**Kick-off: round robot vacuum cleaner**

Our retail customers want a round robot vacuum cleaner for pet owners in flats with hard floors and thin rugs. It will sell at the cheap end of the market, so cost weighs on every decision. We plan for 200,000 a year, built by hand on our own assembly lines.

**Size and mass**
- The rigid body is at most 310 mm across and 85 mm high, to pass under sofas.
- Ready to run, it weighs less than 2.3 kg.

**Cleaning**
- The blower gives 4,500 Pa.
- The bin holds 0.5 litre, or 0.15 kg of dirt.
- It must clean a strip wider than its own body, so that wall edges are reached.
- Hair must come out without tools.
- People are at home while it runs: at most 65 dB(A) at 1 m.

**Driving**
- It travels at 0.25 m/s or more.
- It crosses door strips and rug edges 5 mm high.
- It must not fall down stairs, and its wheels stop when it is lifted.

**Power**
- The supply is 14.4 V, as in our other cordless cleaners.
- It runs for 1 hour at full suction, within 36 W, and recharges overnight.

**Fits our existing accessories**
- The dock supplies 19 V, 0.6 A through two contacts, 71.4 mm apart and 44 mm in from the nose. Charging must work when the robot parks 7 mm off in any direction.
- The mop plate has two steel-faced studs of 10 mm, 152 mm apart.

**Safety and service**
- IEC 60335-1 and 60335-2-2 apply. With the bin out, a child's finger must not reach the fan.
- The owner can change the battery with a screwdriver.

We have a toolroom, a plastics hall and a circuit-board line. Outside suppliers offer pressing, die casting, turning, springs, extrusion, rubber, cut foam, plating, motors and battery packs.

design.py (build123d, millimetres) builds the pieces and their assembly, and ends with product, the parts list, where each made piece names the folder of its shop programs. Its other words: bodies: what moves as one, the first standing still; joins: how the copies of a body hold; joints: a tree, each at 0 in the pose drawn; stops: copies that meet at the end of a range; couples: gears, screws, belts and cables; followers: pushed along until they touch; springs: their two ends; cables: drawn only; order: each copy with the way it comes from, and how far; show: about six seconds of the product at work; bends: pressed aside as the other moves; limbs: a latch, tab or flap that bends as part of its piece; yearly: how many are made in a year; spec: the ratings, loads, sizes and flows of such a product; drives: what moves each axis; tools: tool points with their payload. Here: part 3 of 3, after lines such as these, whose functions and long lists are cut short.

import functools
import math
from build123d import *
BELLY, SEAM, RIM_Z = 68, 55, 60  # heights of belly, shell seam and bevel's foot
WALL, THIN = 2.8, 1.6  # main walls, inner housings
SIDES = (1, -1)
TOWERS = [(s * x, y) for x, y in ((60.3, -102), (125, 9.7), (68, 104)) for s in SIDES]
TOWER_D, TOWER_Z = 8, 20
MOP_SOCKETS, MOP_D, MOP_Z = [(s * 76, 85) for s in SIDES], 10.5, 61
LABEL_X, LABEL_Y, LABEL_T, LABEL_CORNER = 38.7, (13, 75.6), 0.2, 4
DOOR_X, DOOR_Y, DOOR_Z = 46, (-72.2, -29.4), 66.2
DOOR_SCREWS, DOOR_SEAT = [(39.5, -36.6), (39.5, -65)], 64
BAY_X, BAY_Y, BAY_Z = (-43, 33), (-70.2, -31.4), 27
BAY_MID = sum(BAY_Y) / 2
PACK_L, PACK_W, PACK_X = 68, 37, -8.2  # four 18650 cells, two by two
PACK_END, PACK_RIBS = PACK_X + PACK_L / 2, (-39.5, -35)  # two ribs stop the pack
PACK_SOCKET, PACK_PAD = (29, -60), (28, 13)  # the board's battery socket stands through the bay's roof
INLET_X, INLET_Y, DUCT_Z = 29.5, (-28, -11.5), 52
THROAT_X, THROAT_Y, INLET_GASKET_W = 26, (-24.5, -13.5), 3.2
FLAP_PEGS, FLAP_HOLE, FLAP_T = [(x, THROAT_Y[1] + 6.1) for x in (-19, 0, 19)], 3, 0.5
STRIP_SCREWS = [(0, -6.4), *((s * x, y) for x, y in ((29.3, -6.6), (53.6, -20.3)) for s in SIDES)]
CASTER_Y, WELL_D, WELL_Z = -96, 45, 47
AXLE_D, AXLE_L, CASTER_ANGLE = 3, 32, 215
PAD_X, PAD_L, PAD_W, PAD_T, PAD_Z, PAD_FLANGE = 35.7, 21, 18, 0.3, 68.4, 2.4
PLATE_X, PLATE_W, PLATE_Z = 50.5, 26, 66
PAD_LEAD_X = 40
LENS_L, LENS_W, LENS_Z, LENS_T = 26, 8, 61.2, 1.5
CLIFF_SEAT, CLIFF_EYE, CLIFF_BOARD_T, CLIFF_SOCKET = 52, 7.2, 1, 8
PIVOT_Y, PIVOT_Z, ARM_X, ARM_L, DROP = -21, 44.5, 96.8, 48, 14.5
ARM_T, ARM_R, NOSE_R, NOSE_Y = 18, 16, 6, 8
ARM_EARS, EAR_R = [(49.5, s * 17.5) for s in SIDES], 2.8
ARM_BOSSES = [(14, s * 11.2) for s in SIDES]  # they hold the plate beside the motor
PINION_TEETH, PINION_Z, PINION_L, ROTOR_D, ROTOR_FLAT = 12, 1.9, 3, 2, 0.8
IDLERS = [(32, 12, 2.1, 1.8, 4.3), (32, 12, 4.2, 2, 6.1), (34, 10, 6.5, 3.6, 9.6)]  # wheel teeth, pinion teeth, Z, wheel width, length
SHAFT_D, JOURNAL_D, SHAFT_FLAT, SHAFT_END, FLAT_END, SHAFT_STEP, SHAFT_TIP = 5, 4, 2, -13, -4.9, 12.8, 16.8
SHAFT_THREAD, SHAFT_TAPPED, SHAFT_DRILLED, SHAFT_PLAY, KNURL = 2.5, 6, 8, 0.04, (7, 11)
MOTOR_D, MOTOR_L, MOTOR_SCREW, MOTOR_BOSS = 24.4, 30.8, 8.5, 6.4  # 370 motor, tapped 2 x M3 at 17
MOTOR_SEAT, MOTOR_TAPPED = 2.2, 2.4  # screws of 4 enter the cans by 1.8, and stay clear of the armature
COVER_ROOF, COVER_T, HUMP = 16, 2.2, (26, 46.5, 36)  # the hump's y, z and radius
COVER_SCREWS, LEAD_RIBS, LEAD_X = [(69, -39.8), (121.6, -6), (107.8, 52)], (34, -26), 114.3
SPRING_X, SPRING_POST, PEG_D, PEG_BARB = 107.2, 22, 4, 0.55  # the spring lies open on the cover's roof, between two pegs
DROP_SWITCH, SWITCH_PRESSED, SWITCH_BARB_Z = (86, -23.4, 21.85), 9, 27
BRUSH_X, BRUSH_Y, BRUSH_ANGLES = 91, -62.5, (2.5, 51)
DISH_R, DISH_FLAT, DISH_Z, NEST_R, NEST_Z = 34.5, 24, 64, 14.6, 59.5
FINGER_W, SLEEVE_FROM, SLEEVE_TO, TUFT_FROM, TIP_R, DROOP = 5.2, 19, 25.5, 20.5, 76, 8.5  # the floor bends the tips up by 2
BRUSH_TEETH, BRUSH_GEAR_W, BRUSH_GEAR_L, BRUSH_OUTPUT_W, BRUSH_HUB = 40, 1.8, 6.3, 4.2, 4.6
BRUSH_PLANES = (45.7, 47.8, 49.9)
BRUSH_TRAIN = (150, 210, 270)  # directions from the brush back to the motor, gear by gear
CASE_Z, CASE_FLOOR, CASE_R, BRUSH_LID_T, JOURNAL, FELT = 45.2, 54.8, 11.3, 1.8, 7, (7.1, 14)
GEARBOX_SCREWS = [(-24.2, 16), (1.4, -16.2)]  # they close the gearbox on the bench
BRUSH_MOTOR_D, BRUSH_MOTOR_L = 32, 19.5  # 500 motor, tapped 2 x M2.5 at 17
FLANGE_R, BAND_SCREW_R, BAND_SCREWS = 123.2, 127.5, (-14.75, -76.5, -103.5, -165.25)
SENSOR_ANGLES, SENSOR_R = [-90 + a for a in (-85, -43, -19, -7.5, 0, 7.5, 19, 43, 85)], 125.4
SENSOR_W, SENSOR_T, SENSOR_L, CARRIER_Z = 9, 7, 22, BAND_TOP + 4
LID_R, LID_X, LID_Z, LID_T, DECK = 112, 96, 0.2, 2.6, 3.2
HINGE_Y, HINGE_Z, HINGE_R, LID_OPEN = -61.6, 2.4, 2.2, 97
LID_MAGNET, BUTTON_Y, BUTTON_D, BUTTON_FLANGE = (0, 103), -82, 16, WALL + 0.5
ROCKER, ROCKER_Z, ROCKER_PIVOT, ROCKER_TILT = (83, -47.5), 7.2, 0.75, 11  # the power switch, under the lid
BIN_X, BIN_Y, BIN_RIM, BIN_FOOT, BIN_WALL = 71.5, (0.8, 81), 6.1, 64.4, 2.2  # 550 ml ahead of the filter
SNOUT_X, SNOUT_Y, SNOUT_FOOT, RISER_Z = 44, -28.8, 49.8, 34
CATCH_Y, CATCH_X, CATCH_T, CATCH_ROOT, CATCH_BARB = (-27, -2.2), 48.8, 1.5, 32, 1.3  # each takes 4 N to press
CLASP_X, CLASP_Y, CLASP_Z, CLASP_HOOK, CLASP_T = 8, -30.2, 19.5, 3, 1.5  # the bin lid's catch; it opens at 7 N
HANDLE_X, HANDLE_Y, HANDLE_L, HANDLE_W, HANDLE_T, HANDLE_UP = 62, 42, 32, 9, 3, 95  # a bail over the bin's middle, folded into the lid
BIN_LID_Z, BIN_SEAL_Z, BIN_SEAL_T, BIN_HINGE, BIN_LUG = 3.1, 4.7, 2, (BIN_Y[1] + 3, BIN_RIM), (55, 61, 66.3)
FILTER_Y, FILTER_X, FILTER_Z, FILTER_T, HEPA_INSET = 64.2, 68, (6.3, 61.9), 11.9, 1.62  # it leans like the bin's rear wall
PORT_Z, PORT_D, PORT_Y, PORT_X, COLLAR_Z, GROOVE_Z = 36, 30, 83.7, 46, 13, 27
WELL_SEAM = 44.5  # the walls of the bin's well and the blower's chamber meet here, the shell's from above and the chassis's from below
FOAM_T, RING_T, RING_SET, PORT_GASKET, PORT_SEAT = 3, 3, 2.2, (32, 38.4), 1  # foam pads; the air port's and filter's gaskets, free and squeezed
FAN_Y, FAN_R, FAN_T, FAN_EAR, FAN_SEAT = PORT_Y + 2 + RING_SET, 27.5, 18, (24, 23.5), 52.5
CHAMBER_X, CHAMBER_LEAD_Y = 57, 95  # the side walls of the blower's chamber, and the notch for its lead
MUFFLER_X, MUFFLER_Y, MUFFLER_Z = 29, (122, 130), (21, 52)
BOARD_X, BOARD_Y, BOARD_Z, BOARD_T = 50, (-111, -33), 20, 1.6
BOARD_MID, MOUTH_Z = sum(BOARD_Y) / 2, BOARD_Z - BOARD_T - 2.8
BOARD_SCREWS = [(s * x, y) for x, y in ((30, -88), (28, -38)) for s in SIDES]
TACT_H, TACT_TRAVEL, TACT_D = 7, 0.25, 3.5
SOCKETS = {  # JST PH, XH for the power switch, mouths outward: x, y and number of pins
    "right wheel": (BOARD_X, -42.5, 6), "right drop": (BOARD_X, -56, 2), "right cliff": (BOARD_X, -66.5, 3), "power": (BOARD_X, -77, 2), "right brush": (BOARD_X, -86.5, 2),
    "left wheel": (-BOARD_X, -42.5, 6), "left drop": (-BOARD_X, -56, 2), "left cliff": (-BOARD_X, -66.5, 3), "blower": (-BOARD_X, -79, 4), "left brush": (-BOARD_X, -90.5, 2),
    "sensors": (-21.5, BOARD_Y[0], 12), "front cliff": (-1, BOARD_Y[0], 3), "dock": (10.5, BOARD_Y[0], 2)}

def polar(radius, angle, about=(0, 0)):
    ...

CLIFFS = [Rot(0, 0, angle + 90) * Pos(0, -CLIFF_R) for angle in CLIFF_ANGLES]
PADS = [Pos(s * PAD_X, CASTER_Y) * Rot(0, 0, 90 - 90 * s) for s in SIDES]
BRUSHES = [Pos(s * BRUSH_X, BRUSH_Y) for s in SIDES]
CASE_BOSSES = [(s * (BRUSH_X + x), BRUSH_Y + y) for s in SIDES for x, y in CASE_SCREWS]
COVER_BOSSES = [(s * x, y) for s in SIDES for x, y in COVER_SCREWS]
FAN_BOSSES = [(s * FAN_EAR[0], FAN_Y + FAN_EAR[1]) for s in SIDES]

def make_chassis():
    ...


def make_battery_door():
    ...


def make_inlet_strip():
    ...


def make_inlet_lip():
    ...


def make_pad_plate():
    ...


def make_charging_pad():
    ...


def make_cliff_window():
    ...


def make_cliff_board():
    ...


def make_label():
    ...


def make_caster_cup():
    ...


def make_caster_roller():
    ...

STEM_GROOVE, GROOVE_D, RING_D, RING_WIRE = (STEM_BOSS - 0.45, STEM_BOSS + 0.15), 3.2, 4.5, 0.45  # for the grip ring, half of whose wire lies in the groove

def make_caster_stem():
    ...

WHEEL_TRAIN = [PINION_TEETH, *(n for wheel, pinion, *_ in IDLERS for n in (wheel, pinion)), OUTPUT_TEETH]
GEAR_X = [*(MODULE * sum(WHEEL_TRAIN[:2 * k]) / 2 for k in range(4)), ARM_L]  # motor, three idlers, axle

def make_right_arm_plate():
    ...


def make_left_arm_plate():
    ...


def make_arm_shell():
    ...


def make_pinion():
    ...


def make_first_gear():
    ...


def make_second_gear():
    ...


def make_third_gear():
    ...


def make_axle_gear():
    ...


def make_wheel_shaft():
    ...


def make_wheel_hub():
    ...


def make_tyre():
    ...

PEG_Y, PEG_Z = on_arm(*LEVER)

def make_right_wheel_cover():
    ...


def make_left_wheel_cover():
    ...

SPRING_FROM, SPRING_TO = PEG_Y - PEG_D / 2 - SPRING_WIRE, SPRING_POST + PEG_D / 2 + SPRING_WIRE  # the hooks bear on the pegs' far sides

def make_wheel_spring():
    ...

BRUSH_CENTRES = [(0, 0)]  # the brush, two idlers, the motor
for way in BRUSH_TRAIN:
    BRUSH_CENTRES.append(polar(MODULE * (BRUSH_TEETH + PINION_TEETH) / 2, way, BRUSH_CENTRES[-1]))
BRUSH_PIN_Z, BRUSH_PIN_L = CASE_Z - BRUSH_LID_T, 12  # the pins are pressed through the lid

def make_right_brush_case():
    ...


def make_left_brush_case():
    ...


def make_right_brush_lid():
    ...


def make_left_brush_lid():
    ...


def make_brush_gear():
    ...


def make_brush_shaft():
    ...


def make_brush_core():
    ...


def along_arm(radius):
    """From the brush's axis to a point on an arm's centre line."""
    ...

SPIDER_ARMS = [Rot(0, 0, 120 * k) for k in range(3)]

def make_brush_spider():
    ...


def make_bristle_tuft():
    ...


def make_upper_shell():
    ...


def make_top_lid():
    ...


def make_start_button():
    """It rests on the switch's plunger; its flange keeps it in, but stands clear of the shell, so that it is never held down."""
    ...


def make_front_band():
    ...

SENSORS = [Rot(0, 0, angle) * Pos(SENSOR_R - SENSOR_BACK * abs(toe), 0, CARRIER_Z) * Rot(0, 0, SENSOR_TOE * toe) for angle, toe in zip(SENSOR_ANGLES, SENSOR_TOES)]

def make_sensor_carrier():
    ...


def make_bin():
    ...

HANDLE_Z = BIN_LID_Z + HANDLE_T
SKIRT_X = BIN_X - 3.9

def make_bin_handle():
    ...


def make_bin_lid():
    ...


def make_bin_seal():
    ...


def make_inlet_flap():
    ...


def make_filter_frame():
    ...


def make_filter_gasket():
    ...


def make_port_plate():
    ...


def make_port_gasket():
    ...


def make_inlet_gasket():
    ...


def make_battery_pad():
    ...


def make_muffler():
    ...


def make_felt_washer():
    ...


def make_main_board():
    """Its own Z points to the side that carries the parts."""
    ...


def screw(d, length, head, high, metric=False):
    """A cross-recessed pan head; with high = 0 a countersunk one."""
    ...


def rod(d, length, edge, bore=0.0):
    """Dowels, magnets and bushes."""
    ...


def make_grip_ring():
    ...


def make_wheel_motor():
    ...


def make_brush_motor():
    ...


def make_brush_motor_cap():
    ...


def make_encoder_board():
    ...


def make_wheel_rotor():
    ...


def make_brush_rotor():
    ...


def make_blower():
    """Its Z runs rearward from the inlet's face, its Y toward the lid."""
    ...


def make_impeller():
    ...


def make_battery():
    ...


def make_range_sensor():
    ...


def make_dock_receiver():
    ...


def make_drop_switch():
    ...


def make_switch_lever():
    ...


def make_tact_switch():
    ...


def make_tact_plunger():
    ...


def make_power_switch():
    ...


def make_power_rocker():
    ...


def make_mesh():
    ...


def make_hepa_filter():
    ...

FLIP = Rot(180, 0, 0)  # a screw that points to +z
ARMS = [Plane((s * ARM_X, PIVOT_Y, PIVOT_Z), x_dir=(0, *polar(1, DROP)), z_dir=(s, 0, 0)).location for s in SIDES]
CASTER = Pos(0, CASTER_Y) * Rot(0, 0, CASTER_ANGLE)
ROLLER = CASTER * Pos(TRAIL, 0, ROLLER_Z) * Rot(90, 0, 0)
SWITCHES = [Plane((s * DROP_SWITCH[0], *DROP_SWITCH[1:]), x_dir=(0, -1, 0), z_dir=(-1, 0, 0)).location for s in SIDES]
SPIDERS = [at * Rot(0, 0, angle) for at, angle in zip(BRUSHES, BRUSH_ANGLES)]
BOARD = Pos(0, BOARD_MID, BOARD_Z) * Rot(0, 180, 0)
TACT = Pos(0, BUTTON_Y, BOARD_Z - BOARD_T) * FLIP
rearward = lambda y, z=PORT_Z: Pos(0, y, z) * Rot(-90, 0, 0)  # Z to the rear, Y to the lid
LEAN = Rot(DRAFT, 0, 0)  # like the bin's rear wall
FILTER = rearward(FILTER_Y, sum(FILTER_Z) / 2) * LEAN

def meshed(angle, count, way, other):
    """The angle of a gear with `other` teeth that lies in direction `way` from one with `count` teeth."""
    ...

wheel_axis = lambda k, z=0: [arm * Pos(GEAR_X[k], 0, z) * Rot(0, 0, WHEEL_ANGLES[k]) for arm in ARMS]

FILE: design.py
def brush_axis(k, z):
    """Both copies of gear k, counted from the brush."""
    places = []
    for s, at, angle in zip(SIDES, BRUSHES, BRUSH_ANGLES):
        for way in BRUSH_TRAIN[:k]:
            angle = meshed(angle, BRUSH_TEETH, 90 + s * (way - 90), PINION_TEETH)
        places.append(at * Pos(s * BRUSH_CENTRES[k][0], BRUSH_CENTRES[k][1], z) * Rot(0, 0, angle))
    return places


BRUSH_MOTORS = [at * Pos(s * BRUSH_CENTRES[3][0], BRUSH_CENTRES[3][1], CASE_Z - BRUSH_LID_T) for s, at in zip(SIDES, BRUSHES)]
X_AXES = [Rot(0, 90 * s, 0) for s in SIDES]

if __name__ == "__main__":
    pinion, spring, brush_gear, gasket = make_pinion(), make_wheel_spring(), make_brush_gear(), make_port_gasket()
    arm_shell, first_gear, second_gear, third_gear, axle_gear = make_arm_shell(), make_first_gear(), make_second_gear(), make_third_gear(), make_axle_gear()
    wheel_shaft, hub, tyre, wheel_motor, wheel_rotor, encoder = make_wheel_shaft(), make_wheel_hub(), make_tyre(), make_wheel_motor(), make_wheel_rotor(), make_encoder_board()
    brush_motor, brush_cap, brush_rotor, brush_shaft, core, spider, tuft = make_brush_motor(), make_brush_motor_cap(), make_brush_rotor(), make_brush_shaft(), make_brush_core(), make_brush_spider(), make_bristle_tuft()
    pad_plate, charging_pad, cliff_window, cliff_board, felt = make_pad_plate(), make_charging_pad(), make_cliff_window(), make_cliff_board(), make_felt_washer()
    drop_switch, switch_lever, range_sensor = make_drop_switch(), make_switch_lever(), make_range_sensor()

    small_screw, short_screw, long_screw, shell_screw = screw(2.2, 6.5, 4.2, 1.8), screw(2.6, 8, 4.9, 2.15), screw(2.6, 10, 4.9, 2.15), screw(2.9, 13, 5.5, 2.4)
    strip_screw, wheel_screw = screw(2.5, 8, 5, 0), screw(2.5, 6, 5, 2.1, metric=True)
    wheel_motor_screw, brush_motor_screw = screw(3, 4, 5.6, 2.4, metric=True), screw(2.5, 4, 5, 2.1, metric=True)
    gear_pin, shaft_pin, brush_pin, lid_pin, bin_pin, magnet = rod(2, ARM_T, 0.2), rod(2, 14, 0.2), rod(2, BRUSH_PIN_L, 0.2), rod(2, 12, 0.2), rod(2, 8, 0.2), rod(8, 2, 0.2)
    inner_bush, outer_bush = rod(9, 5, 0.2, SHAFT_D), rod(8, 4, 0.2, JOURNAL_D)
    assembly = Compound(children=[
        Location() * make_chassis(),  # Chassis-1
        Location() * make_battery_door(),  # Battery door-1
        Location() * make_inlet_strip(),  # Inlet strip-1
        Location() * make_inlet_lip(),  # Inlet lip-1
        Pos(0, sum(LABEL_Y) / 2, BELLY) * make_label(),  # Label-1
        *[at * pad_plate for at in PADS],  # Pad plate
        *[at * Pos(0, 0, PLATE_Z) * charging_pad for at in PADS],  # Charging pad
        *[at * Pos(0, 0, LENS_Z) * cliff_window for at in CLIFFS],  # Cliff window
        *[at * Pos(0, 0, CLIFF_SEAT - CLIFF_BOARD_T) * cliff_board for at in CLIFFS],  # Cliff board
        *[at * Pos(0, 0, CLIFF_SEAT - CLIFF_BOARD_T) * FLIP * small_screw for at in CLIFFS],  # Cliff screw
        *[Pos(x, y, MOP_Z - 3.3) * magnet for x, y in MOP_SOCKETS],  # Mop magnet
        *[Pos(x, y, BELLY - 0.1) * strip_screw for x, y in STRIP_SCREWS],  # Strip screw
        *[Pos(x, y, DOOR_SEAT + 1.5) * short_screw for x, y in DOOR_SCREWS],  # Door screw
        Pos(PACK_X, BAY_MID, BAY_Z + PACK_W / 2) * make_battery(),  # Battery-1
        Pos(PACK_X, BAY_MID, DOOR_Z - FOAM_T) * make_battery_pad(),  # Battery pad-1
        CASTER * make_caster_cup(),  # Caster cup-1
        CASTER * make_caster_stem(),  # Caster stem-1
        CASTER * Pos(0, 0, STEM_GROOVE[0] + RING_WIRE / 2 + 0.02) * make_grip_ring(),  # Grip ring-1
        ROLLER * make_caster_roller(),  # Caster roller-1
        ROLLER * Pos(0, 0, -AXLE_L / 2) * rod(AXLE_D, AXLE_L, 0.3),  # Roller axle-1
        ARMS[0] * make_right_arm_plate(),  # Right arm plate-1
        ARMS[1] * make_left_arm_plate(),  # Left arm plate-1
        *[arm * arm_shell for arm in ARMS],  # Arm shell
        *[arm * wheel_motor for arm in ARMS],  # Wheel motor
        *[arm * encoder for arm in ARMS],  # Wheel encoder
        *[arm * wheel_rotor for arm in ARMS],  # Wheel rotor
        *[at * pinion for at in wheel_axis(0, PINION_Z) + brush_axis(3, CASE_Z - BRUSH_LID_T + PINION_Z + 0.2)],  # Pinion
        *[at * first_gear for at in wheel_axis(1, IDLERS[0][2])],  # First gear
        *[at * second_gear for at in wheel_axis(2, IDLERS[1][2])],  # Second gear
        *[at * third_gear for at in wheel_axis(3, IDLERS[2][2])],  # Third gear
        *[at * axle_gear for at in wheel_axis(4)],  # Axle gear
        *[at * wheel_shaft for at in wheel_axis(4)],  # Wheel shaft
        *[at * hub for at in wheel_axis(4)],  # Wheel hub
        *[at * tyre for at in wheel_axis(4)],  # Tyre
        *[at * FLIP * wheel_screw for at in wheel_axis(4, SHAFT_END - THIN)],  # Wheel screw
        *[at * inner_bush for at in wheel_axis(4, THIN - 5)],  # Inner bush
        *[at * outer_bush for at in wheel_axis(4, ARM_T - 5)],  # Outer bush
        *[arm * Pos(x, 0) * gear_pin for arm in ARMS for x in GEAR_X[1:4]],  # Gear pin
        *[arm * Pos(x, y) * FLIP * small_screw for arm in ARMS for x, y in ARM_EARS + ARM_BOSSES],  # Arm screw
        *[arm * Pos(0, s * MOTOR_SCREW, MOTOR_SEAT) * wheel_motor_screw for arm in ARMS for s in SIDES],  # Wheel motor screw
        Location() * make_right_wheel_cover(),  # Right wheel cover-1
        Location() * make_left_wheel_cover(),  # Left wheel cover-1
        *[Pos(x, y, PIVOT_Z - 2) * FLIP * short_screw for x, y in COVER_BOSSES],  # Cover screw
        *[Pos(s * SPRING_X, SPRING_FROM, PEG_Z) * Rot(-90, 0, 0) * Rot(0, 0, 90) * spring for s in SIDES],  # Wheel spring
        *[at * drop_switch for at in SWITCHES],  # Drop switch
        *[at * Pos(-5.4, 5.3) * Rot(0, 0, 12.5 - SWITCH_PRESSED) * switch_lever for at in SWITCHES],  # Switch lever
        BRUSHES[0] * make_right_brush_case(),  # Right brush case-1
        BRUSHES[1] * make_left_brush_case(),  # Left brush case-1
        BRUSHES[0] * make_right_brush_lid(),  # Right brush lid-1
        BRUSHES[1] * make_left_brush_lid(),  # Left brush lid-1
        *[at * Rot(0, 0, 90) * brush_motor for at in BRUSH_MOTORS],  # Brush motor
        *[at * Rot(0, 0, 90) * brush_cap for at in BRUSH_MOTORS],  # Brush motor cap
        *[at * brush_rotor for at in brush_axis(3, CASE_Z - BRUSH_LID_T + 0.2)],  # Brush rotor
        *[at * Pos(s * MOTOR_SCREW, 0, MOTOR_SEAT) * brush_motor_screw for at in BRUSH_MOTORS for s in SIDES],  # Brush motor screw
        *[at * brush_gear for at in brush_axis(2, BRUSH_PLANES[0]) + brush_axis(1, BRUSH_PLANES[1])],  # Brush gear
        *[at * shaft_pin for at in brush_axis(0, BRUSH_PIN_Z)],  # Shaft pin
        *[brush_axis(k, BRUSH_PIN_Z)[side] * brush_pin for side in (0, 1) for k in (1, 2)],  # Brush pin
        *[at * Pos(s * x, y, CASE_Z - BRUSH_LID_T) * FLIP * small_screw for s, at in zip(SIDES, BRUSHES) for x, y in GEARBOX_SCREWS],  # Gearbox screw
        *[Pos(x, y, CASE_Z - BRUSH_LID_T) * FLIP * long_screw for x, y in CASE_BOSSES],  # Case screw
        *[at * brush_shaft for at in SPIDERS],  # Brush shaft
        *[at * Pos(0, 0, NEST_Z) * felt for at in BRUSHES],  # Felt washer
        *[at * core for at in SPIDERS],  # Brush core
        *[at * spider for at in SPIDERS],  # Brush spider
        *[at * turn * along_arm(TUFT_FROM) * tuft for at in SPIDERS for turn in SPIDER_ARMS],  # Bristle tuft
        BOARD * make_main_board(),  # Main board-1
        *[Pos(x, y, BOARD_Z - BOARD_T) * FLIP * small_screw for x, y in BOARD_SCREWS],  # Board screw
        TACT * make_tact_switch(),  # Start switch-1
        TACT * make_tact_plunger(),  # Start plunger-1
        Pos(0, PORT_Y + 2, PORT_Z) * Rot(90, 0, 0) * make_port_plate(),  # Port plate-1
        *[at * gasket for at in (rearward(PORT_Y - PORT_SEAT) * LEAN * FLIP, rearward(PORT_Y + 2))],  # Port gasket
        Pos(0, sum(THROAT_Y) / 2, DUCT_Z - FOAM_T) * make_inlet_gasket(),  # Inlet gasket-1
        rearward(FAN_Y) * make_blower(),  # Blower-1
        rearward(FAN_Y) * make_impeller(),  # Impeller-1
        *[Pos(x, y, FAN_SEAT - 2.5) * FLIP * long_screw for x, y in FAN_BOSSES],  # Blower screw
        rearward(MUFFLER_Y[0], sum(MUFFLER_Z) / 2) * make_muffler(),  # Muffler-1
        Location() * make_upper_shell(),  # Upper shell-1
        *[Pos(x, y, TOWER_Z + WALL) * shell_screw for x, y in TOWERS],  # Shell screw
        Location() * make_front_band(),  # Front band-1
        Location() * make_sensor_carrier(),  # Sensor carrier-1
        *[Pos(*polar(BAND_SCREW_R, angle), CARRIER_Z) * long_screw for angle in BAND_SCREWS],  # Band screw
        *[at * range_sensor for at in SENSORS[:4] + SENSORS[5:]],  # Range sensor
        SENSORS[4] * make_dock_receiver(),  # Dock receiver-1
        Pos(0, BUTTON_Y) * make_start_button(),  # Start button-1
        Pos(*ROCKER, ROCKER_Z) * FLIP * make_power_switch(),  # Power switch-1
        Pos(*ROCKER, ROCKER_Z - ROCKER_PIVOT) * FLIP * Rot(0, ROCKER_TILT, 0) * make_power_rocker(),  # Power rocker-1
        Location() * make_top_lid(),  # Top lid-1
        *[Pos(s * (LID_X - 6), HINGE_Y, HINGE_Z) * turn * lid_pin for s, turn in zip(SIDES, X_AXES)],  # Lid pin
        Pos(*LID_MAGNET, LID_Z + LID_T - 1) * rod(8, 1, 0.2),  # Lid magnet-1
        Pos(*LID_MAGNET, DECK) * magnet,  # Deck magnet-1
        Location() * make_bin(),  # Bin-1
        Location() * make_bin_lid(),  # Bin lid-1
        Location() * make_bin_handle(),  # Bin handle-1
        *[Pos(s * (SKIRT_X - 12), HANDLE_Y, HANDLE_Z) * turn * lid_pin for s, turn in zip(SIDES, X_AXES)],  # Handle pin
        Pos(0, 0, BIN_SEAL_Z) * make_bin_seal(),  # Bin seal-1
        *[Pos(s * (BIN_LUG[2] - 9), *BIN_HINGE) * turn * bin_pin for s, turn in zip(SIDES, X_AXES)],  # Bin pin
        Pos(0, 0, RISER_Z - FLAP_T) * make_inlet_flap(),  # Inlet flap-1
        FILTER * make_filter_frame(),  # Filter frame-1
        FILTER * Pos(0, 0, 1.4) * make_mesh(),  # Mesh-1
        FILTER * Pos(0, 0, 1.7) * make_hepa_filter(),  # HEPA filter-1
        FILTER * Pos(0, 0, FILTER_T) * make_filter_gasket(),  # Filter gasket-1
    ])

# The product

UP, DOWN, REARWARD = [0, 0, 1], [0, 0, -1], [0, 1, 0]
BLACK, SAGE = "#23282b plastic", "#9db39c plastic"
HANDS = (("right", 1, 1), ("left", -1, 2))  # name, sign of x, copy


def xyz(place, *point):
    return [round(v, 3) for v in (place * Pos(*(point or (0, 0, 0)))).position]


def copies(name, count, first=1):
    return [f"{name}-{k}" for k in range(first, first + count)]


def made(name, material, finish, **more):
    return {name: {"folder": name.lower().replace(" ", "_"), "material": material, "finish": finish, **more}}


def bought(name, what, finish="zinc steel", material=None, grams=None, **more):
    return {name: {"bought": what, "finish": finish, **({"material": material, "grams": grams} if material else {}), **more}}


def put(names, way=None, travel=30, **more):
    return {"put": [names] if isinstance(names, str) else names, **({"from": way, "travel": travel} if way else {}), **more}


def group(name, *steps):
    return {"group": name, "steps": list(steps)}


def hinge(name, on, moves, at, axis, **more):
    return {"name": name, "type": "hinge", "on": on, "moves": moves, "at": at, "axis": axis, **more}


def motor_threads(d, pitch):
    return [{"male": False, "d": d, "pitch": pitch, "from": [0, s * MOTOR_SCREW, 0], "to": [0, s * MOTOR_SCREW, -MOTOR_TAPPED]} for s in SIDES]


WHEEL_MOTOR = "brushed DC motor 370, 12 V 2 W, 5600 rpm, 0.3 A, stall 1.1 A, shaft with flat, with two-channel Hall encoder"
BRUSH_MOTOR = "brushed DC motor 500, 12 V 1 W, 5600 rpm, 0.15 A, stall 0.6 A, shaft with flat"
BLOWER = "brushless DC fan motor with radial impeller and driver, 14.4 V 25 W, 36000 rpm, 4500 Pa"  # the 44 mm wheel's tips run at 83 m/s, and it gives 0.55 of their 8200 Pa
MICROSWITCH, TACT_SWITCH = "lever microswitch D2F-L, 12.8 x 5.8, 3 A", "tactile push switch PTS645, 7 high, 1.6 N"
ROCKER_SWITCH = "snap-in rocker switch KCD11, 1-pole, 3 A"

pieces = {}
for entry in (
        *(made(name, "ABS", BLACK) for name in (
            "Chassis", "Battery door", "Inlet strip", "Pad plate", "Right arm plate", "Left arm plate", "Arm shell", "Wheel hub", "Right wheel cover", "Left wheel cover",
            "Right brush lid", "Left brush lid", "Port plate", "Upper shell", "Top lid", "Sensor carrier")),
        *(made(name, "acetal (POM)", "white plastic") for name in ("Second gear", "Third gear", "Axle gear", "Brush gear", "Brush shaft")),
        made("Right brush case", "PA6", BLACK), made("Left brush case", "PA6", BLACK),
        made("First gear", "PA6", "#e8dfc4 plastic"),  # softer than acetal, to run quietly
        made("Pinion", "brass C360", "brass"),
        made("Wheel shaft", "free-cutting steel 11SMnPb30", "nickel", threads=[{"male": False, "d": SHAFT_THREAD, "pitch": 0.45, "from": [0, 0, SHAFT_END], "to": [0, 0, SHAFT_END + SHAFT_TAPPED]}]),
        made("Wheel spring", "stainless steel 304", "stainless steel"),
        made("Tyre", "TPE", SAGE), made("Caster roller", "TPU", "#8aa096 plastic"), made("Inlet lip", "TPE", "black rubber", flexible=True),
        made("Caster cup", "acetal (POM)", "black plastic"), made("Caster stem", "cold-heading steel C10C", "zinc steel"),
        made("Brush core", "acetal (POM)", "#a3ba2c plastic"), made("Brush spider", "TPU", "smoked clear plastic"),
        made("Charging pad", "brass C260", "nickel"), made("Cliff window", "PC", "#0c0c12 plastic"), made("Front band", "PC", "#4a4e50 plastic"),
        made("Start button", "PC", "smoked clear plastic"), made("Label", "PET", "white plastic"),
        made("Bin", "ABS", "clear"), made("Bin lid", "ABS", "clear"), made("Bin handle", "ABS", "grey plastic"), made("Filter frame", "ABS", "grey plastic"),
        made("Inlet flap", "rubber NBR", "black rubber", flexible=True), made("Felt washer", "felt", "grey felt"),
        *(made(name, "foam", "black foam") for name in ("Bin seal", "Filter gasket", "Port gasket", "Inlet gasket", "Battery pad", "Muffler")),
        made("Main board", "FR4", "black plastic"), made("Cliff board", "FR4", "green plastic"),
        *(bought(name, "TAPPING 2.2x6.5") for name in ("Cliff screw", "Arm screw", "Gearbox screw", "Board screw")),
        bought("Door screw", "TAPPING 2.6x8", "blackened steel"), bought("Cover screw", "TAPPING 2.6x8"),
        *(bought(name, "TAPPING 2.6x10") for name in ("Case screw", "Blower screw", "Band screw")),
        bought("Shell screw", "TAPPING 2.9x13", "blackened steel"),
        bought("Strip screw", "WOOD 2.5x8", "blackened steel"),
        bought("Wheel motor screw", "ISO7045 M3x4 with locking patch"), bought("Brush motor screw", "ISO7045 M2.5x4 with locking patch"),
        bought("Wheel screw", "ISO7045 M2.5x6 with locking patch", "blackened steel"),  # the shaft's square carries the torque
        bought("Gear pin", "steel pin 2 x 18, one end knurled", "steel", "steel", 0.44), bought("Brush pin", "steel pin 2 x 12, one end knurled", "steel", "steel", 0.3),
        bought("Shaft pin", "steel pin 2 x 14, one end knurled", "steel", "steel", 0.35),
        *(bought(name, "hinge pin 2 x 12, one end knurled", "steel", "steel", 0.3) for name in ("Lid pin", "Handle pin")),
        bought("Bin pin", "hinge pin 2 x 8, one end knurled", "steel", "steel", 0.2),
        bought("Roller axle", "ISO2338 3x32", "steel"), bought("Grip ring", f"round wire snap ring {RING_D} x {RING_WIRE}", "steel", "spring steel", 0.01, flexible=True),
        bought("Mop magnet", "MAGNET 8x2", "nickel"), bought("Deck magnet", "MAGNET 8x2", "nickel"), bought("Lid magnet", "MAGNET 8x1", "nickel"),
        bought("Inner bush", "sintered bronze bush 5 x 9 x 5", "bronze", "sintered bronze SINT-A50, oil-soaked", 1.5),
        bought("Outer bush", "sintered bronze bush 4 x 8 x 4", "bronze", "sintered bronze SINT-A50, oil-soaked", 1),
        bought("Wheel motor", WHEEL_MOTOR, "zinc steel", "steel", 50, threads=motor_threads(3, 0.5)), bought("Wheel rotor", WHEEL_MOTOR, "blackened steel", "steel", 3),
        bought("Wheel encoder", WHEEL_MOTOR, "green plastic", "FR4", 2),
        bought("Brush motor", BRUSH_MOTOR, "zinc steel", "steel", 42, threads=motor_threads(2.5, 0.45)), bought("Brush rotor", BRUSH_MOTOR, "steel", "steel", 0.6),
        bought("Brush motor cap", BRUSH_MOTOR, "white plastic", "PA6", 2.4),
        bought("Blower", BLOWER, "grey plastic", "PBT", 125), bought("Impeller", BLOWER, "white plastic", "PBT", 10),
        bought("Battery", "lithium-ion pack 4S1P 18650, 14.4 V 3000 mAh, with protection board and thermistor", "blue plastic", "lithium-ion cells", 200),
        bought("Drop switch", MICROSWITCH, "black plastic", "pbt", 0.5), bought("Switch lever", MICROSWITCH, "stainless steel", "stainless steel 301", 0.1),
        bought("Start switch", TACT_SWITCH, "black plastic", "pa6", 0.25), bought("Start plunger", TACT_SWITCH, "grey plastic", "pom", 0.03),
        bought("Power switch", ROCKER_SWITCH, "black plastic", "pa66", 1.4), bought("Power rocker", ROCKER_SWITCH, "red plastic", "pa66", 0.5),
        bought("Range sensor", "infrared triangulating distance sensor, 3.3 V 12 mA", "black plastic", "PC", 2.5),
        bought("Dock receiver", "infrared receiver module 38 kHz, 3.3 V 1 mA", "black plastic", "PC", 2),
        bought("Bristle tuft", "tuft of nylon bristles 0.2 x 56", "#1b1b22 plastic", "PA6", 0.4, flexible=True),
        bought("Mesh", "stainless filter mesh 134 x 53", "stainless steel", "stainless steel 304", 3),
        bought("HEPA filter", "pleated HEPA filter element 133 x 52 x 10", "white paper", "paper", 12)):
    pieces.update(entry)

bodies = {
    "frame": [],
    "caster": ["Caster cup-1", "Caster stem-1", "Grip ring-1", "Roller axle-1"], "roller": ["Caster roller-1"], "impeller": ["Impeller-1"],
    "lid": ["Top lid-1", "Lid magnet-1", *copies("Lid pin", 2)], "button": ["Start button-1", "Start plunger-1"], "rocker": ["Power rocker-1"],
    "bin": ["Bin-1", "Inlet flap-1", "Filter frame-1", "Mesh-1", "HEPA filter-1", "Filter gasket-1"], "bin lid": ["Bin lid-1", "Bin seal-1", *copies("Bin pin", 2), *copies("Handle pin", 2)],
    "handle": ["Bin handle-1"]}
RELEASE = 3.5  # degrees
BIN_FREE = {"lid": LID_OPEN, "right release": RELEASE, "left release": RELEASE}
joints = [
    hinge("caster", "frame", "caster", xyz(CASTER, 0, 0, WELL_Z), UP),
    hinge("roller", "caster", "roller", xyz(ROLLER), [*polar(1, CASTER_ANGLE + 90), 0]),
    hinge("blower", "frame", "impeller", [0, FAN_Y + FAN_T, PORT_Z], [0, -1, 0]),
    hinge("lid", "frame", "lid", [0, HINGE_Y, HINGE_Z], [-1, 0, 0], range=[0, LID_OPEN], lifted=True, holds_by=["Lid magnet-1", "Deck magnet-1"]),
    {"name": "button", "type": "slide", "on": "frame", "moves": "button", "at": [0, BUTTON_Y, WALL], "axis": UP, "range": [0, TACT_TRAVEL]},
    hinge("power switch", "frame", "rocker", [*ROCKER, ROCKER_Z - ROCKER_PIVOT], [0, 1, 0], range=[0, 2 * ROCKER_TILT], holds_by=["Power rocker-1", "Power switch-1"]),
    {"name": "bin", "type": "slide", "on": "frame", "moves": "bin", "at": [0, BIN_Y[1] / 2, BIN_RIM], "axis": DOWN, "range": [0, 70], "comes_out": True, "lifted": True, "after": BIN_FREE,
     "holds_by": ["Port gasket-1", "Bin-1"]},  # the barbs of its two release catches hold it under the shell's deck, the gasket only rubs
    hinge("bin lid", "bin", "bin lid", [0, *BIN_HINGE], [1, 0, 0], range=[0, 110], lifted=True, holds_by=["Bin lid-1", "Bin-1"], after={**BIN_FREE, "bin": 70, "clasp": 5}),
    hinge("handle", "bin lid", "handle", [0, HANDLE_Y, HANDLE_Z], [1, 0, 0], range=[0, HANDLE_UP], lifted=True, holds_by=["Handle pin-1", "Bin handle-1"], after={"lid": LID_OPEN})]
limbs = [
    {"name": "clasp", "of": "Bin lid-1", "box": [[-CLASP_X - 1, CLASP_Y - 4, BIN_RIM], [CLASP_X + 1, CLASP_Y + 1.2, CLASP_Z + 5]], "at": [0, CLASP_Y - 0.2 - CLASP_T, BIN_RIM], "axis": [1, 0, 0], "range": [0, 5],
     "after": {**BIN_FREE, "bin": 70}},
    {"name": "flap", "of": "Inlet flap-1", "box": [[-THROAT_X - 2, THROAT_Y[0] - 2, -1], [THROAT_X + 2, THROAT_Y[1], 1]], "at": [0, THROAT_Y[1], RISER_Z - FLAP_T], "axis": [1, 0, 0], "range": [0, 70]}]
joins = [
    *([name, "Chassis-1", "glue"] for name in ("Label-1", "Inlet gasket-1", *copies("Mop magnet", 2), *copies("Felt washer", 2))),
    *([name, "Chassis-1", "snap"] for name in (*copies("Pad plate", 2), *copies("Cliff window", 3))),
    *([name, "Port plate-1", "glue"] for name in copies("Port gasket", 2)),
    *([name, "Sensor carrier-1", "snap"] for name in ("Dock receiver-1", *copies("Range sensor", 8))),
    ["Battery pad-1", "Battery door-1", "glue"], ["Lid magnet-1", "Top lid-1", "glue"], ["Deck magnet-1", "Upper shell-1", "glue"],
    ["Muffler-1", "Upper shell-1", "glue"], ["Bin seal-1", "Bin lid-1", "glue"], ["Filter gasket-1", "HEPA filter-1", "glue"],
    ["Inlet flap-1", "Bin-1", "snap"], ["Filter frame-1", "Mesh-1", "overmould"],
    ["Caster stem-1", "Caster cup-1", "press"], ["Roller axle-1", "Caster cup-1", "snap"],
    ["Start switch-1", "Main board-1", "solder"], ["Power switch-1", "Upper shell-1", "snap"]]
stops = [{"joint": "lid", "at": LID_OPEN, "between": ["Top lid-1", "Upper shell-1"]}, *({"joint": "handle", "at": at, "between": ["Bin handle-1", "Bin lid-1"]} for at in (0, HANDLE_UP))]
couples, drives, springs, followers, bends, arm_steps, brush_steps = [], [], [], [], [], [], []

for hand, s, n in HANDS:
    arm, Hand = ARMS[n - 1], hand.capitalize()
    plate, cover, outboard, inboard = f"{Hand} arm plate-1", f"{Hand} wheel cover-1", [s, 0, 0], [-s, 0, 0]
    motor = [f"Wheel motor-{n}", f"Wheel encoder-{n}"]
    pins, screws, motor_screws = copies("Gear pin", 3, 3 * n - 2), copies("Arm screw", 4, 4 * n - 3), copies("Wheel motor screw", 2, 2 * n - 1)
    gears = [f"Pinion-{n}", f"First gear-{n}", f"Second gear-{n}", f"Third gear-{n}", f"Axle gear-{n}"]
    axes = [f"{hand} wheel {name}" for name in ("rotor", "gear 1", "gear 2", "gear 3")] + [f"{hand} wheel"]
    bodies[f"{hand} arm"] = [plate, f"Arm shell-{n}", f"Inner bush-{n}", f"Outer bush-{n}", *motor, *pins, *screws, *motor_screws]
    bodies.update({name: [gear] for name, gear in zip(axes, gears)})
    bodies[axes[0]] += [f"Wheel rotor-{n}"]
    bodies[axes[4]] += [f"Wheel shaft-{n}", f"Wheel hub-{n}", f"Tyre-{n}", f"Wheel screw-{n}"]
    bodies[f"{hand} switch lever"] = [f"Switch lever-{n}"]
    joints += [hinge(f"{hand} suspension", "frame", f"{hand} arm", xyz(arm), [1, 0, 0], range=[-DROP, 0]),
               *(hinge(name, f"{hand} arm", name, xyz(arm, x, 0, 0), [-1, 0, 0]) for name, x in zip(axes, GEAR_X)),
               hinge(f"{hand} drop switch", "frame", f"{hand} switch lever", xyz(SWITCHES[n - 1], -5.4, 5.3, 0), [-1, 0, 0], range=[0, SWITCH_PRESSED])]
    couples += [{"follows": axes[k], "drive": axes[k + 1], "ratio": -WHEEL_TRAIN[2 * k + 1] / WHEEL_TRAIN[2 * k], "between": gears[k:k + 2]} for k in (3, 2, 1, 0)]
    drives.append({"joint": axes[4], "by": [motor[0], f"Wheel rotor-{n}"], "rated": 0.12, "peak": 0.5, "speed": 530})
    stops += [{"joint": f"{hand} suspension", "at": 0, "between": [plate, cover]}, {"joint": f"{hand} suspension", "at": -DROP, "between": [f"Arm shell-{n}", cover]}]
    springs.append({"copy": f"Wheel spring-{n}", "from": [f"{hand} arm", [s * SPRING_X, SPRING_FROM, PEG_Z]], "to": ["frame", [s * SPRING_X, SPRING_TO, PEG_Z]]})
    followers.append({"joint": f"{hand} drop switch", "between": [f"Switch lever-{n}", plate], "toward": 1})
    limbs.append({"name": f"{hand} release", "of": "Bin-1", "box": [[min(s * x for x in (CATCH_X - 2.2, CATCH_X + 2)), CATCH_Y[0] - 1, 0], [max(s * x for x in (CATCH_X - 2.2, CATCH_X + 2)), CATCH_Y[1] + 1, CATCH_ROOT - 2.5]],
                  "at": [s * (CATCH_X - 0.9), sum(CATCH_Y) / 2, CATCH_ROOT - 2.5], "axis": [0, s, 0], "range": [0, RELEASE]})
    joins += [[gears[0], f"Wheel rotor-{n}", "glue"],  # the flat drives it; retaining compound keeps it on
              [f"Tyre-{n}", f"Wheel hub-{n}", "press"],  # stretched on
              [gears[4], f"Wheel shaft-{n}", "press"], [f"Lid pin-{n}", "Top lid-1", "press"], *([f"{name} pin-{n}", "Bin lid-1", "press"] for name in ("Bin", "Handle")),  # each on a knurl
              [f"Inner bush-{n}", plate, "press"], [f"Outer bush-{n}", f"Arm shell-{n}", "press"],  # each between a shoulder and the axle
              *([pin, plate, "press"] for pin in pins),  # each on a knurl
              [f"Drop switch-{n}", cover, "snap"]]
    arm_steps += [
        group(f"{hand} axle", put(f"Wheel shaft-{n}"), put(gears[4], outboard)),
        group(f"{hand} shell", put(f"Arm shell-{n}"), put(f"Outer bush-{n}", inboard)),
        group(f"{hand} wheel", put(f"Wheel hub-{n}"), put(f"Tyre-{n}", inboard)),
        group(f"{hand} arm", put(plate), put(f"Inner bush-{n}", outboard), put([*motor, f"Wheel rotor-{n}"], inboard, 45), put(motor_screws, outboard), put(gears[0], outboard), put(pins, outboard),
              *(put(gear, outboard) for gear in gears[1:4]), put(f"@{hand} axle", outboard, 45), put(f"@{hand} shell", outboard), put(screws, inboard), put(f"@{hand} wheel", inboard), put(f"Wheel screw-{n}", inboard)),
        group(f"{hand} cover", put(cover), put([f"Drop switch-{n}", f"Switch lever-{n}"], UP, 40)),
        put(f"@{hand} arm", DOWN, 90), put(f"@{hand} cover", DOWN, 50)]

    gears = [f"Brush shaft-{n}", f"Brush gear-{n + 2}", f"Brush gear-{n}", f"Pinion-{n + 2}"]
    axes = [f"{hand} brush", f"{hand} brush gear 2", f"{hand} brush gear 1", f"{hand} brush rotor"]
    tufts, pins = copies("Bristle tuft", 3, 3 * n - 2), [f"Shaft pin-{n}", *copies("Brush pin", 2, 2 * n - 1)]
    bodies.update({name: [gear] for name, gear in zip(axes, gears)})
    bodies[axes[0]] += [f"Brush core-{n}", f"Brush spider-{n}", *tufts]
    bodies[axes[3]] += [f"Brush rotor-{n}"]
    joints += [hinge(name, "frame", name, xyz(brush_axis(k, CASE_Z)[n - 1]), [0, 0, -s]) for k, name in enumerate(axes)]
    couples += [{"follows": axes[k + 1], "drive": axes[k], "ratio": -BRUSH_TEETH / PINION_TEETH, "between": [gears[k + 1], gears[k]]} for k in range(3)]
    drives.append({"joint": axes[0], "by": [f"Brush motor-{n}", f"Brush rotor-{n}"], "rated": 0.04, "peak": 0.2, "speed": 900})
    joins += [[gears[3], f"Brush rotor-{n}", "glue"], [f"Brush core-{n}", gears[0], "snap"], *([f"Brush spider-{n}", name, "overmould"] for name in (f"Brush core-{n}", *tufts)),
              *([pin, f"{Hand} brush lid-1", "press"] for pin in pins)]
    bends += [[tuft, "Inlet lip-1"] for tuft in tufts]
    brush_steps += [
        group(f"{hand} brush drive", put(f"{Hand} brush lid-1"), put([f"Brush motor-{n}", f"Brush motor cap-{n}", f"Brush rotor-{n}"], DOWN), put(copies("Brush motor screw", 2, 2 * n - 1), UP),
              put(gears[3], UP), put(pins, UP), *(put(gear, UP) for gear in gears[2::-1]), put(f"{Hand} brush case-1", UP), put(copies("Gearbox screw", 2, 2 * n - 1), DOWN)),
        put(f"@{hand} brush drive", DOWN, 60),
        group(f"{hand} brush", put(f"Brush core-{n}"), put(f"Brush spider-{n}", UP),  # core and tufts lie in the spider's mould
              *(put(tuft, [*polar(math.cos(math.radians(DROOP)), BRUSH_ANGLES[n - 1] + 120 * k), math.sin(math.radians(DROOP))], 12) for k, tuft in enumerate(tufts)))]

drives.append({"joint": "blower", "by": ["Blower-1", "Impeller-1"], "rated": 0.005, "peak": 0.01, "speed": 216000})

order = [
    put("Chassis-1"), put(copies("Charging pad", 2), UP), put(copies("Pad plate", 2), UP), put(copies("Cliff window", 3), UP),
    put(copies("Cliff board", 3), DOWN, 50), put(copies("Cliff screw", 3), DOWN, 50), put([*copies("Mop magnet", 2), "Inlet gasket-1"], DOWN, 50),
    group("roller", put("Caster roller-1"), put("Roller axle-1", [*polar(1, CASTER_ANGLE + 90), 0])),
    group("caster", put("Caster cup-1"), put("Caster stem-1", DOWN), put("Grip ring-1", DOWN, 8), put("@roller", UP)),
    *arm_steps, put(copies("Cover screw", 6), DOWN, 50), *(put(f"Wheel spring-{n}", [s, 0, 0], 10) for _, s, n in HANDS),
    *brush_steps, put(copies("Case screw", 6), DOWN, 50),
    group("port", put("Port plate-1"), put("Port gasket-1", [0, -1, 0]), put("Port gasket-2", [0, 1, 0])), put("@port", DOWN, 60),
    put(["Blower-1", "Impeller-1"], DOWN, 70), put(copies("Blower screw", 2), DOWN, 60),
    group("board", put("Main board-1"), put(["Start switch-1", "Start plunger-1"], DOWN)), put("@board", DOWN), put(copies("Board screw", 4), DOWN), put("Start button-1", DOWN),
    group("filter", put("Filter frame-1"), *(put(name, xyz(rearward(0, 0) * LEAN, 0, 0, 1)) for name in ("Mesh-1", "HEPA filter-1", "Filter gasket-1"))),
    group("bin lid", put("Bin lid-1"), put("Bin handle-1", DOWN), *(put(f"Handle pin-{n}", [s, 0, 0], 20) for _, s, n in HANDS), put("Bin seal-1", UP)),
    group("bin", put("Bin-1"), put("Inlet flap-1", DOWN, 40), put("@filter", DOWN, 70), put("@bin lid", DOWN), *(put(f"Bin pin-{n}", [s, 0, 0], 15) for _, s, n in HANDS)),
    group("lid", put("Top lid-1"), put("Lid magnet-1", UP)),
    group("sensors", put("Sensor carrier-1"), put(["Dock receiver-1", *copies("Range sensor", 8)], UP)),
    group("top", put("Upper shell-1"), put(["Power switch-1", "Power rocker-1", "Deck magnet-1"], DOWN), put("Muffler-1", UP, 50),
          put("@lid", DOWN), *(put(f"Lid pin-{n}", path=[[6.6 * s, 0, 0], [0, 0, 60]]) for _, s, n in HANDS),
          put("Front band-1", UP, 60), put("@sensors", UP, 60), put(copies("Band screw", 4), UP, 60)),
    put("@top", DOWN, 70), put(copies("Shell screw", 6), UP, 70),
    put("Inlet lip-1", UP), put("Inlet strip-1", UP), put(copies("Strip screw", 5), UP), put("Battery-1", UP, 50),
    group("door", put("Battery door-1"), put("Battery pad-1", DOWN)),
    put("@door", path=[[0.9, 0, 0.7], [0, 0, 30]], turn={"at": [-DOOR_X, BAY_MID, BELLY], "axis": [0, -1, 0], "angle": 20}), put(copies("Door screw", 2), UP),
    put(copies("Felt washer", 2), UP), put("@right brush", UP), put("@left brush", UP), put("@caster", UP, 45), put("Label-1", UP),
    put("@bin", DOWN, 70, aside={name: [0, 0, -140] for name in bodies["lid"]})]


def lead(d, colour, leaving, arriving, *points, start="frame"):
    """A cable through the points; only its first point may lie on a moving body."""
    points = [Vector(p) for p in points]
    steps = [(b - a).normalized() for a, b in zip(points, points[1:])]
    ways = [Vector(leaving), *(a + b for a, b in zip(steps, steps[1:])), Vector(arriving)]
    return {"d": d, "finish": f"{colour} rubber",
            "through": [["frame" if k else start, [round(v, 2) for v in at], [round(v, 2) for v in way.normalized()]] for k, (at, way) in enumerate(zip(points, ways))]}

def mouth(socket, pin, ahead=0.0):
    """The point of a socket's mouth before that pin, or so far ahead of it."""
    x, y, count = SOCKETS[socket]
    aside = ((count + 1) / 2 - pin) * (2.5 if socket == "power" else 2)
    side = math.copysign(1, x)
    return (x + side * ahead, y + side * aside, MOUTH_Z) if abs(x) == BOARD_X else (x + aside, y - ahead, MOUTH_Z)


# Electrics
# Rails: VM, 14.4 V 3 A, from the pack through a 4 A fuse and the rocker switch, which cuts all drives; 5 V 2 A, AP63205, fed by a diode each from VM and from the dock; 3.3 V 0.8 A, AMS1117 from 5 V.
# Charging: 19 V 0.6 A from the two pads, a red and a black lead, through a BQ24650 to the pack: 0.53 A, 16.76 V within 0.7 %. It needs no controller, and wakes a flat or cut-off pack.
# The pack's thermistor has the white lead, and goes to the charger. In stand-by the sensors and the radio are switched off, and the board draws about 0.05 W.
# The four 12 V motors are pulsed down from VM. On paper the pack's 43 Wh last 72 minutes at full suction, 36 W, and 185 minutes at the lowest setting, 14 W.
# Wheel motors: a DRV8870 bridge each, which limits them to 0.66 A, 0.5 N m at the wheel; a red and a black lead. Their encoders: 3.3 V and two timer inputs, the grey flat lead.
# Brush motors: a DRV8870 each, which limits them to 0.44 A, 0.2 N m at the brush; red and black change tags from right to left, so they turn opposite ways.
# The controller reads all four motors' currents; these and the inertial sensor tell it of a knock or a jam. By them it also holds each wheel to 0.13 N m, so that the arms stay on their stops.
# Blower, 1.8 A: VM, PWM and tacho to its own driver, the four-core lead.
# Drop switches: an input each, two yellow leads, from the common and the normally open pin. Cliff boards: a pulsed 3.3 V output and an analogue input each, three leads.
# Range sensors and dock receiver: switched 3.3 V, an analogue input each on pins 3 to 10 and the receiver's logic input on pin 11, a flat three-core lead; their supply cores are spliced at the plug. The start switch, the lamp and the buzzer stand on the board.
# Service loops: the pack is plugged in while it lies beside its bay, the rocker switch and the sensors while the top is held 70 over the chassis.
POLES = (("red", 1), ("black", -1))
RIB_Z = COVER_ROOF - COVER_T - 1.4
PACK_LOOP = [(-52.5, 34.8), *(polar(5.5, a, (-47, 41)) for a in range(-90, 91, 45)), *(polar(5.5, a, (-62.5, 52)) for a in range(270, 89, -45)), (-55, 57.5)]  # y and z, in the slot at the pack's end
cables = [lead(1.6, colour, UP, (-0.4, 1, 0), (PACK_SOCKET[0], PACK_SOCKET[1] - 2.5 * k, BAY_Z), *((PACK_SOCKET[0] + 0.3 + 1.8 * k, y, z) for y, z in PACK_LOOP), (PACK_END + 0.3, -42.5, 55 + 2 * k))
          for colour, k in (*POLES, ("white", 0))]
cables.append(lead(2.6, "black", (-1, 0, 0), (1, 0, 0), (-17.3, FAN_Y + FAN_T + 6, PORT_Z), (-35, 108, 40), *((s * 5 - CHAMBER_X, CHAMBER_LEAD_Y, WELL_SEAM + 1.25) for s in SIDES),
                   (-86, 82, 30), (-108, 63, 13.5), *((-LEAD_X, y + 6 * s, RIB_Z) for y in LEAD_RIBS for s in SIDES), (-108, -49, 13), (-95, -68, 19), (-73, -78, 19.5), mouth("blower", 2.5)))
for pin, (colour, s) in enumerate(POLES, 1):
    x = mouth("dock", pin)[0]
    cables.append(lead(1.2, colour, DOWN, REARWARD, (s * PAD_LEAD_X, CASTER_Y, PAD_Z - PAD_T), (s * PAD_LEAD_X, CASTER_Y, 56), (s * 32, -100, 38), (x + 6 * s, -108, 30), (x, -116.5, 21), mouth("dock", pin)))
    x = ROCKER[0] + 2.5 - 2.5 * s
    cables.append(lead(1.6, "red", (-0.5, -1, 1), (-1, 0, 0), (x, ROCKER[1] - 1.4, ROCKER_Z + 15), (75, -54 - s, 29.5), (58, -50 - s, 35), (44, -48 - s, 40), (40 - s, -57, 48), (41.5 - s, -70, 49), (46 - s, -76, 41),
                       (47 - s, -68, 31), (55, -63 - s, 22), (62, -68.5 - s, 17.5), (58.5, -76.5 + s, 15.6), mouth("power", pin)))
for hand, s, n in HANDS:
    inboard, (motor_x, motor_y, motor_z) = (-s, 0, 0), xyz(BRUSH_MOTORS[n - 1], 0, 0, -BRUSH_MOTOR_L - 2.5)
    for colour, pin in (("red", 1), ("black", 2), ("grey", 4.5)):
        k = s * (7 - 2 * pin)
        at = xyz(ARMS[n - 1], -9.2, s * k, -MOTOR_L - 6.4)
        cables.append(lead(1.2, colour, inboard, inboard, at, (s * 54.6, at[1] - 2 + k / 2, at[2] - 6), (s * 55, -37 + k, 27), (s * 56, -41 + k, 21), mouth(f"{hand} wheel", pin), start=f"{hand} arm"))
    for k, tag in ((1, 5.08), (-1, 0)):
        x, y, z = DROP_SWITCH
        cables.append(lead(1, "yellow", DOWN, inboard, (s * x, y + tag, z - 5), (s * (x - 1.2), y + tag, 12.4), (s * (x - 8), y + tag / 2 - 4, 10), (s * 68, -36 + 1.5 * k, 10.5), (s * 59, -52 + k, 13.5),
                           mouth(f"{hand} drop", 1.5 - s * k / 2)))
    (front, front_pin), (rear, rear_pin) = (("black", 2), ("red", 1))[::s]
    cables += [lead(1.2, front, (-s, 0, -1), inboard, (motor_x, motor_y - 9.2, motor_z), mouth(f"{hand} brush", front_pin, 6), mouth(f"{hand} brush", front_pin)),
               lead(1.2, rear, (0, -1, -0.6), inboard, (motor_x, motor_y + 9.2, motor_z), (motor_x - 4 * s, motor_y - 4, 18), mouth(f"{hand} brush", rear_pin))]
for colour, k in (*POLES, ("white", 0)):  # each three make half a twist on their way
    right, front, left = (xyz(at, CLIFF_SOCKET - k, 0, CLIFF_SEAT - CLIFF_BOARD_T - 3) for at in CLIFFS)
    cables += [lead(0.8, colour, DOWN, (-1, 0, 0), right, (121, -32 - k, 39), (111, -45 - k, 32 + k), (98, -56, 23 + 1.4 * k), (74, -61 + k, 19.5), (60, -66 + k, 15.6), mouth("right cliff", 2 - k)),
               lead(0.8, colour, DOWN, REARWARD, front, (4, -120.5 + 1.2 * k, 36), (1.5 * k, -117.5, 22), mouth("front cliff", 2 - k)),
               lead(0.8, colour, DOWN, (1, 0, 0), left, (-115, -44 + k, 38), (-98, -56, 23 + 1.4 * k), (-74, -61 - k, 19.5), (-60, -66 - k, 15.6), mouth("left cliff", 2 - k))]
SENSOR_PINS = (10, 9, 8, 7, 11, 6, 5, 4, 3)  # from left to right; the dock receiver stands in the middle
for k, (angle, at, pin) in enumerate(zip(SENSOR_ANGLES, SENSORS, SENSOR_PINS)):  # each runs round behind the band at a level of its own on its side, and makes a loop under the board
    socket, way = mouth("sensors", pin), 1 if k < 3 else -1
    level, x = CARRIER_Z + SENSOR_L + 4.4 + 0.5 * abs(k - 2.5), -23.5 + 1.2 * (max(SENSOR_PINS) - pin)
    run = [(*polar(SENSOR_R + SENSOR_T / 2, a), level) for a in range(round(angle) + 4 * way, -99 - 5 * way, 18 * way)]
    cables.append(lead(1, "white", UP, REARWARD, xyz(at, SENSOR_T / 2, 0, SENSOR_L), *run, (x, -117, min(level, 41)), (x, -85, 40), (x, -77, 33), (x, -85, 26), (x, -106, 25), (socket[0], -116.2, 21), socket))

product = {
    "name": "Robot vacuum cleaner", "yearly": 200000,
    "pieces": pieces, "bodies": bodies, "joins": joins, "joints": joints, "stops": stops, "couples": couples, "followers": followers, "limbs": limbs, "bends": bends, "springs": springs,
    "drives": drives, "cables": cables, "order": order,
    "tools": [{"on": "Bin-1", "at": [0, BIN_Y[1] / 2, PORT_Z], "payload_kg": 0.15}],  # a full bin
    "show": [
        {"move": {"right suspension": -DROP, "left suspension": -DROP, "caster": 90 - CASTER_ANGLE, "button": TACT_TRAVEL}, "seconds": 1},
        {"move": {"right wheel": 360, "left wheel": 360, "right brush": 720, "left brush": 720, "roller": 1060, "blower": 3600, "button": 0}, "seconds": 2.5, "steady": True},
        {"move": {"right wheel": 180, "left wheel": 540, "right brush": 1080, "left brush": 1080, "caster": 180 - CASTER_ANGLE, "roller": 1600, "blower": 5400}, "seconds": 1.5, "steady": True},
        {"move": {"right suspension": 0, "left suspension": 0}, "seconds": 1}],
    "spec": {"flows": [{"of": "air", "in": [0, sum(THROAT_Y) / 2, BELLY - 3], "out": [MUFFLER_X - 6, MUFFLER_Y[0] - 5, PORT_Z], "open": {"flap": 70}, "bore": 8}],  # up to the muffler's open-cell foam, which lies before the rear vents
             "volts": 14.4, "watts": 36, "run_hours": 1, "grams": 2000}}
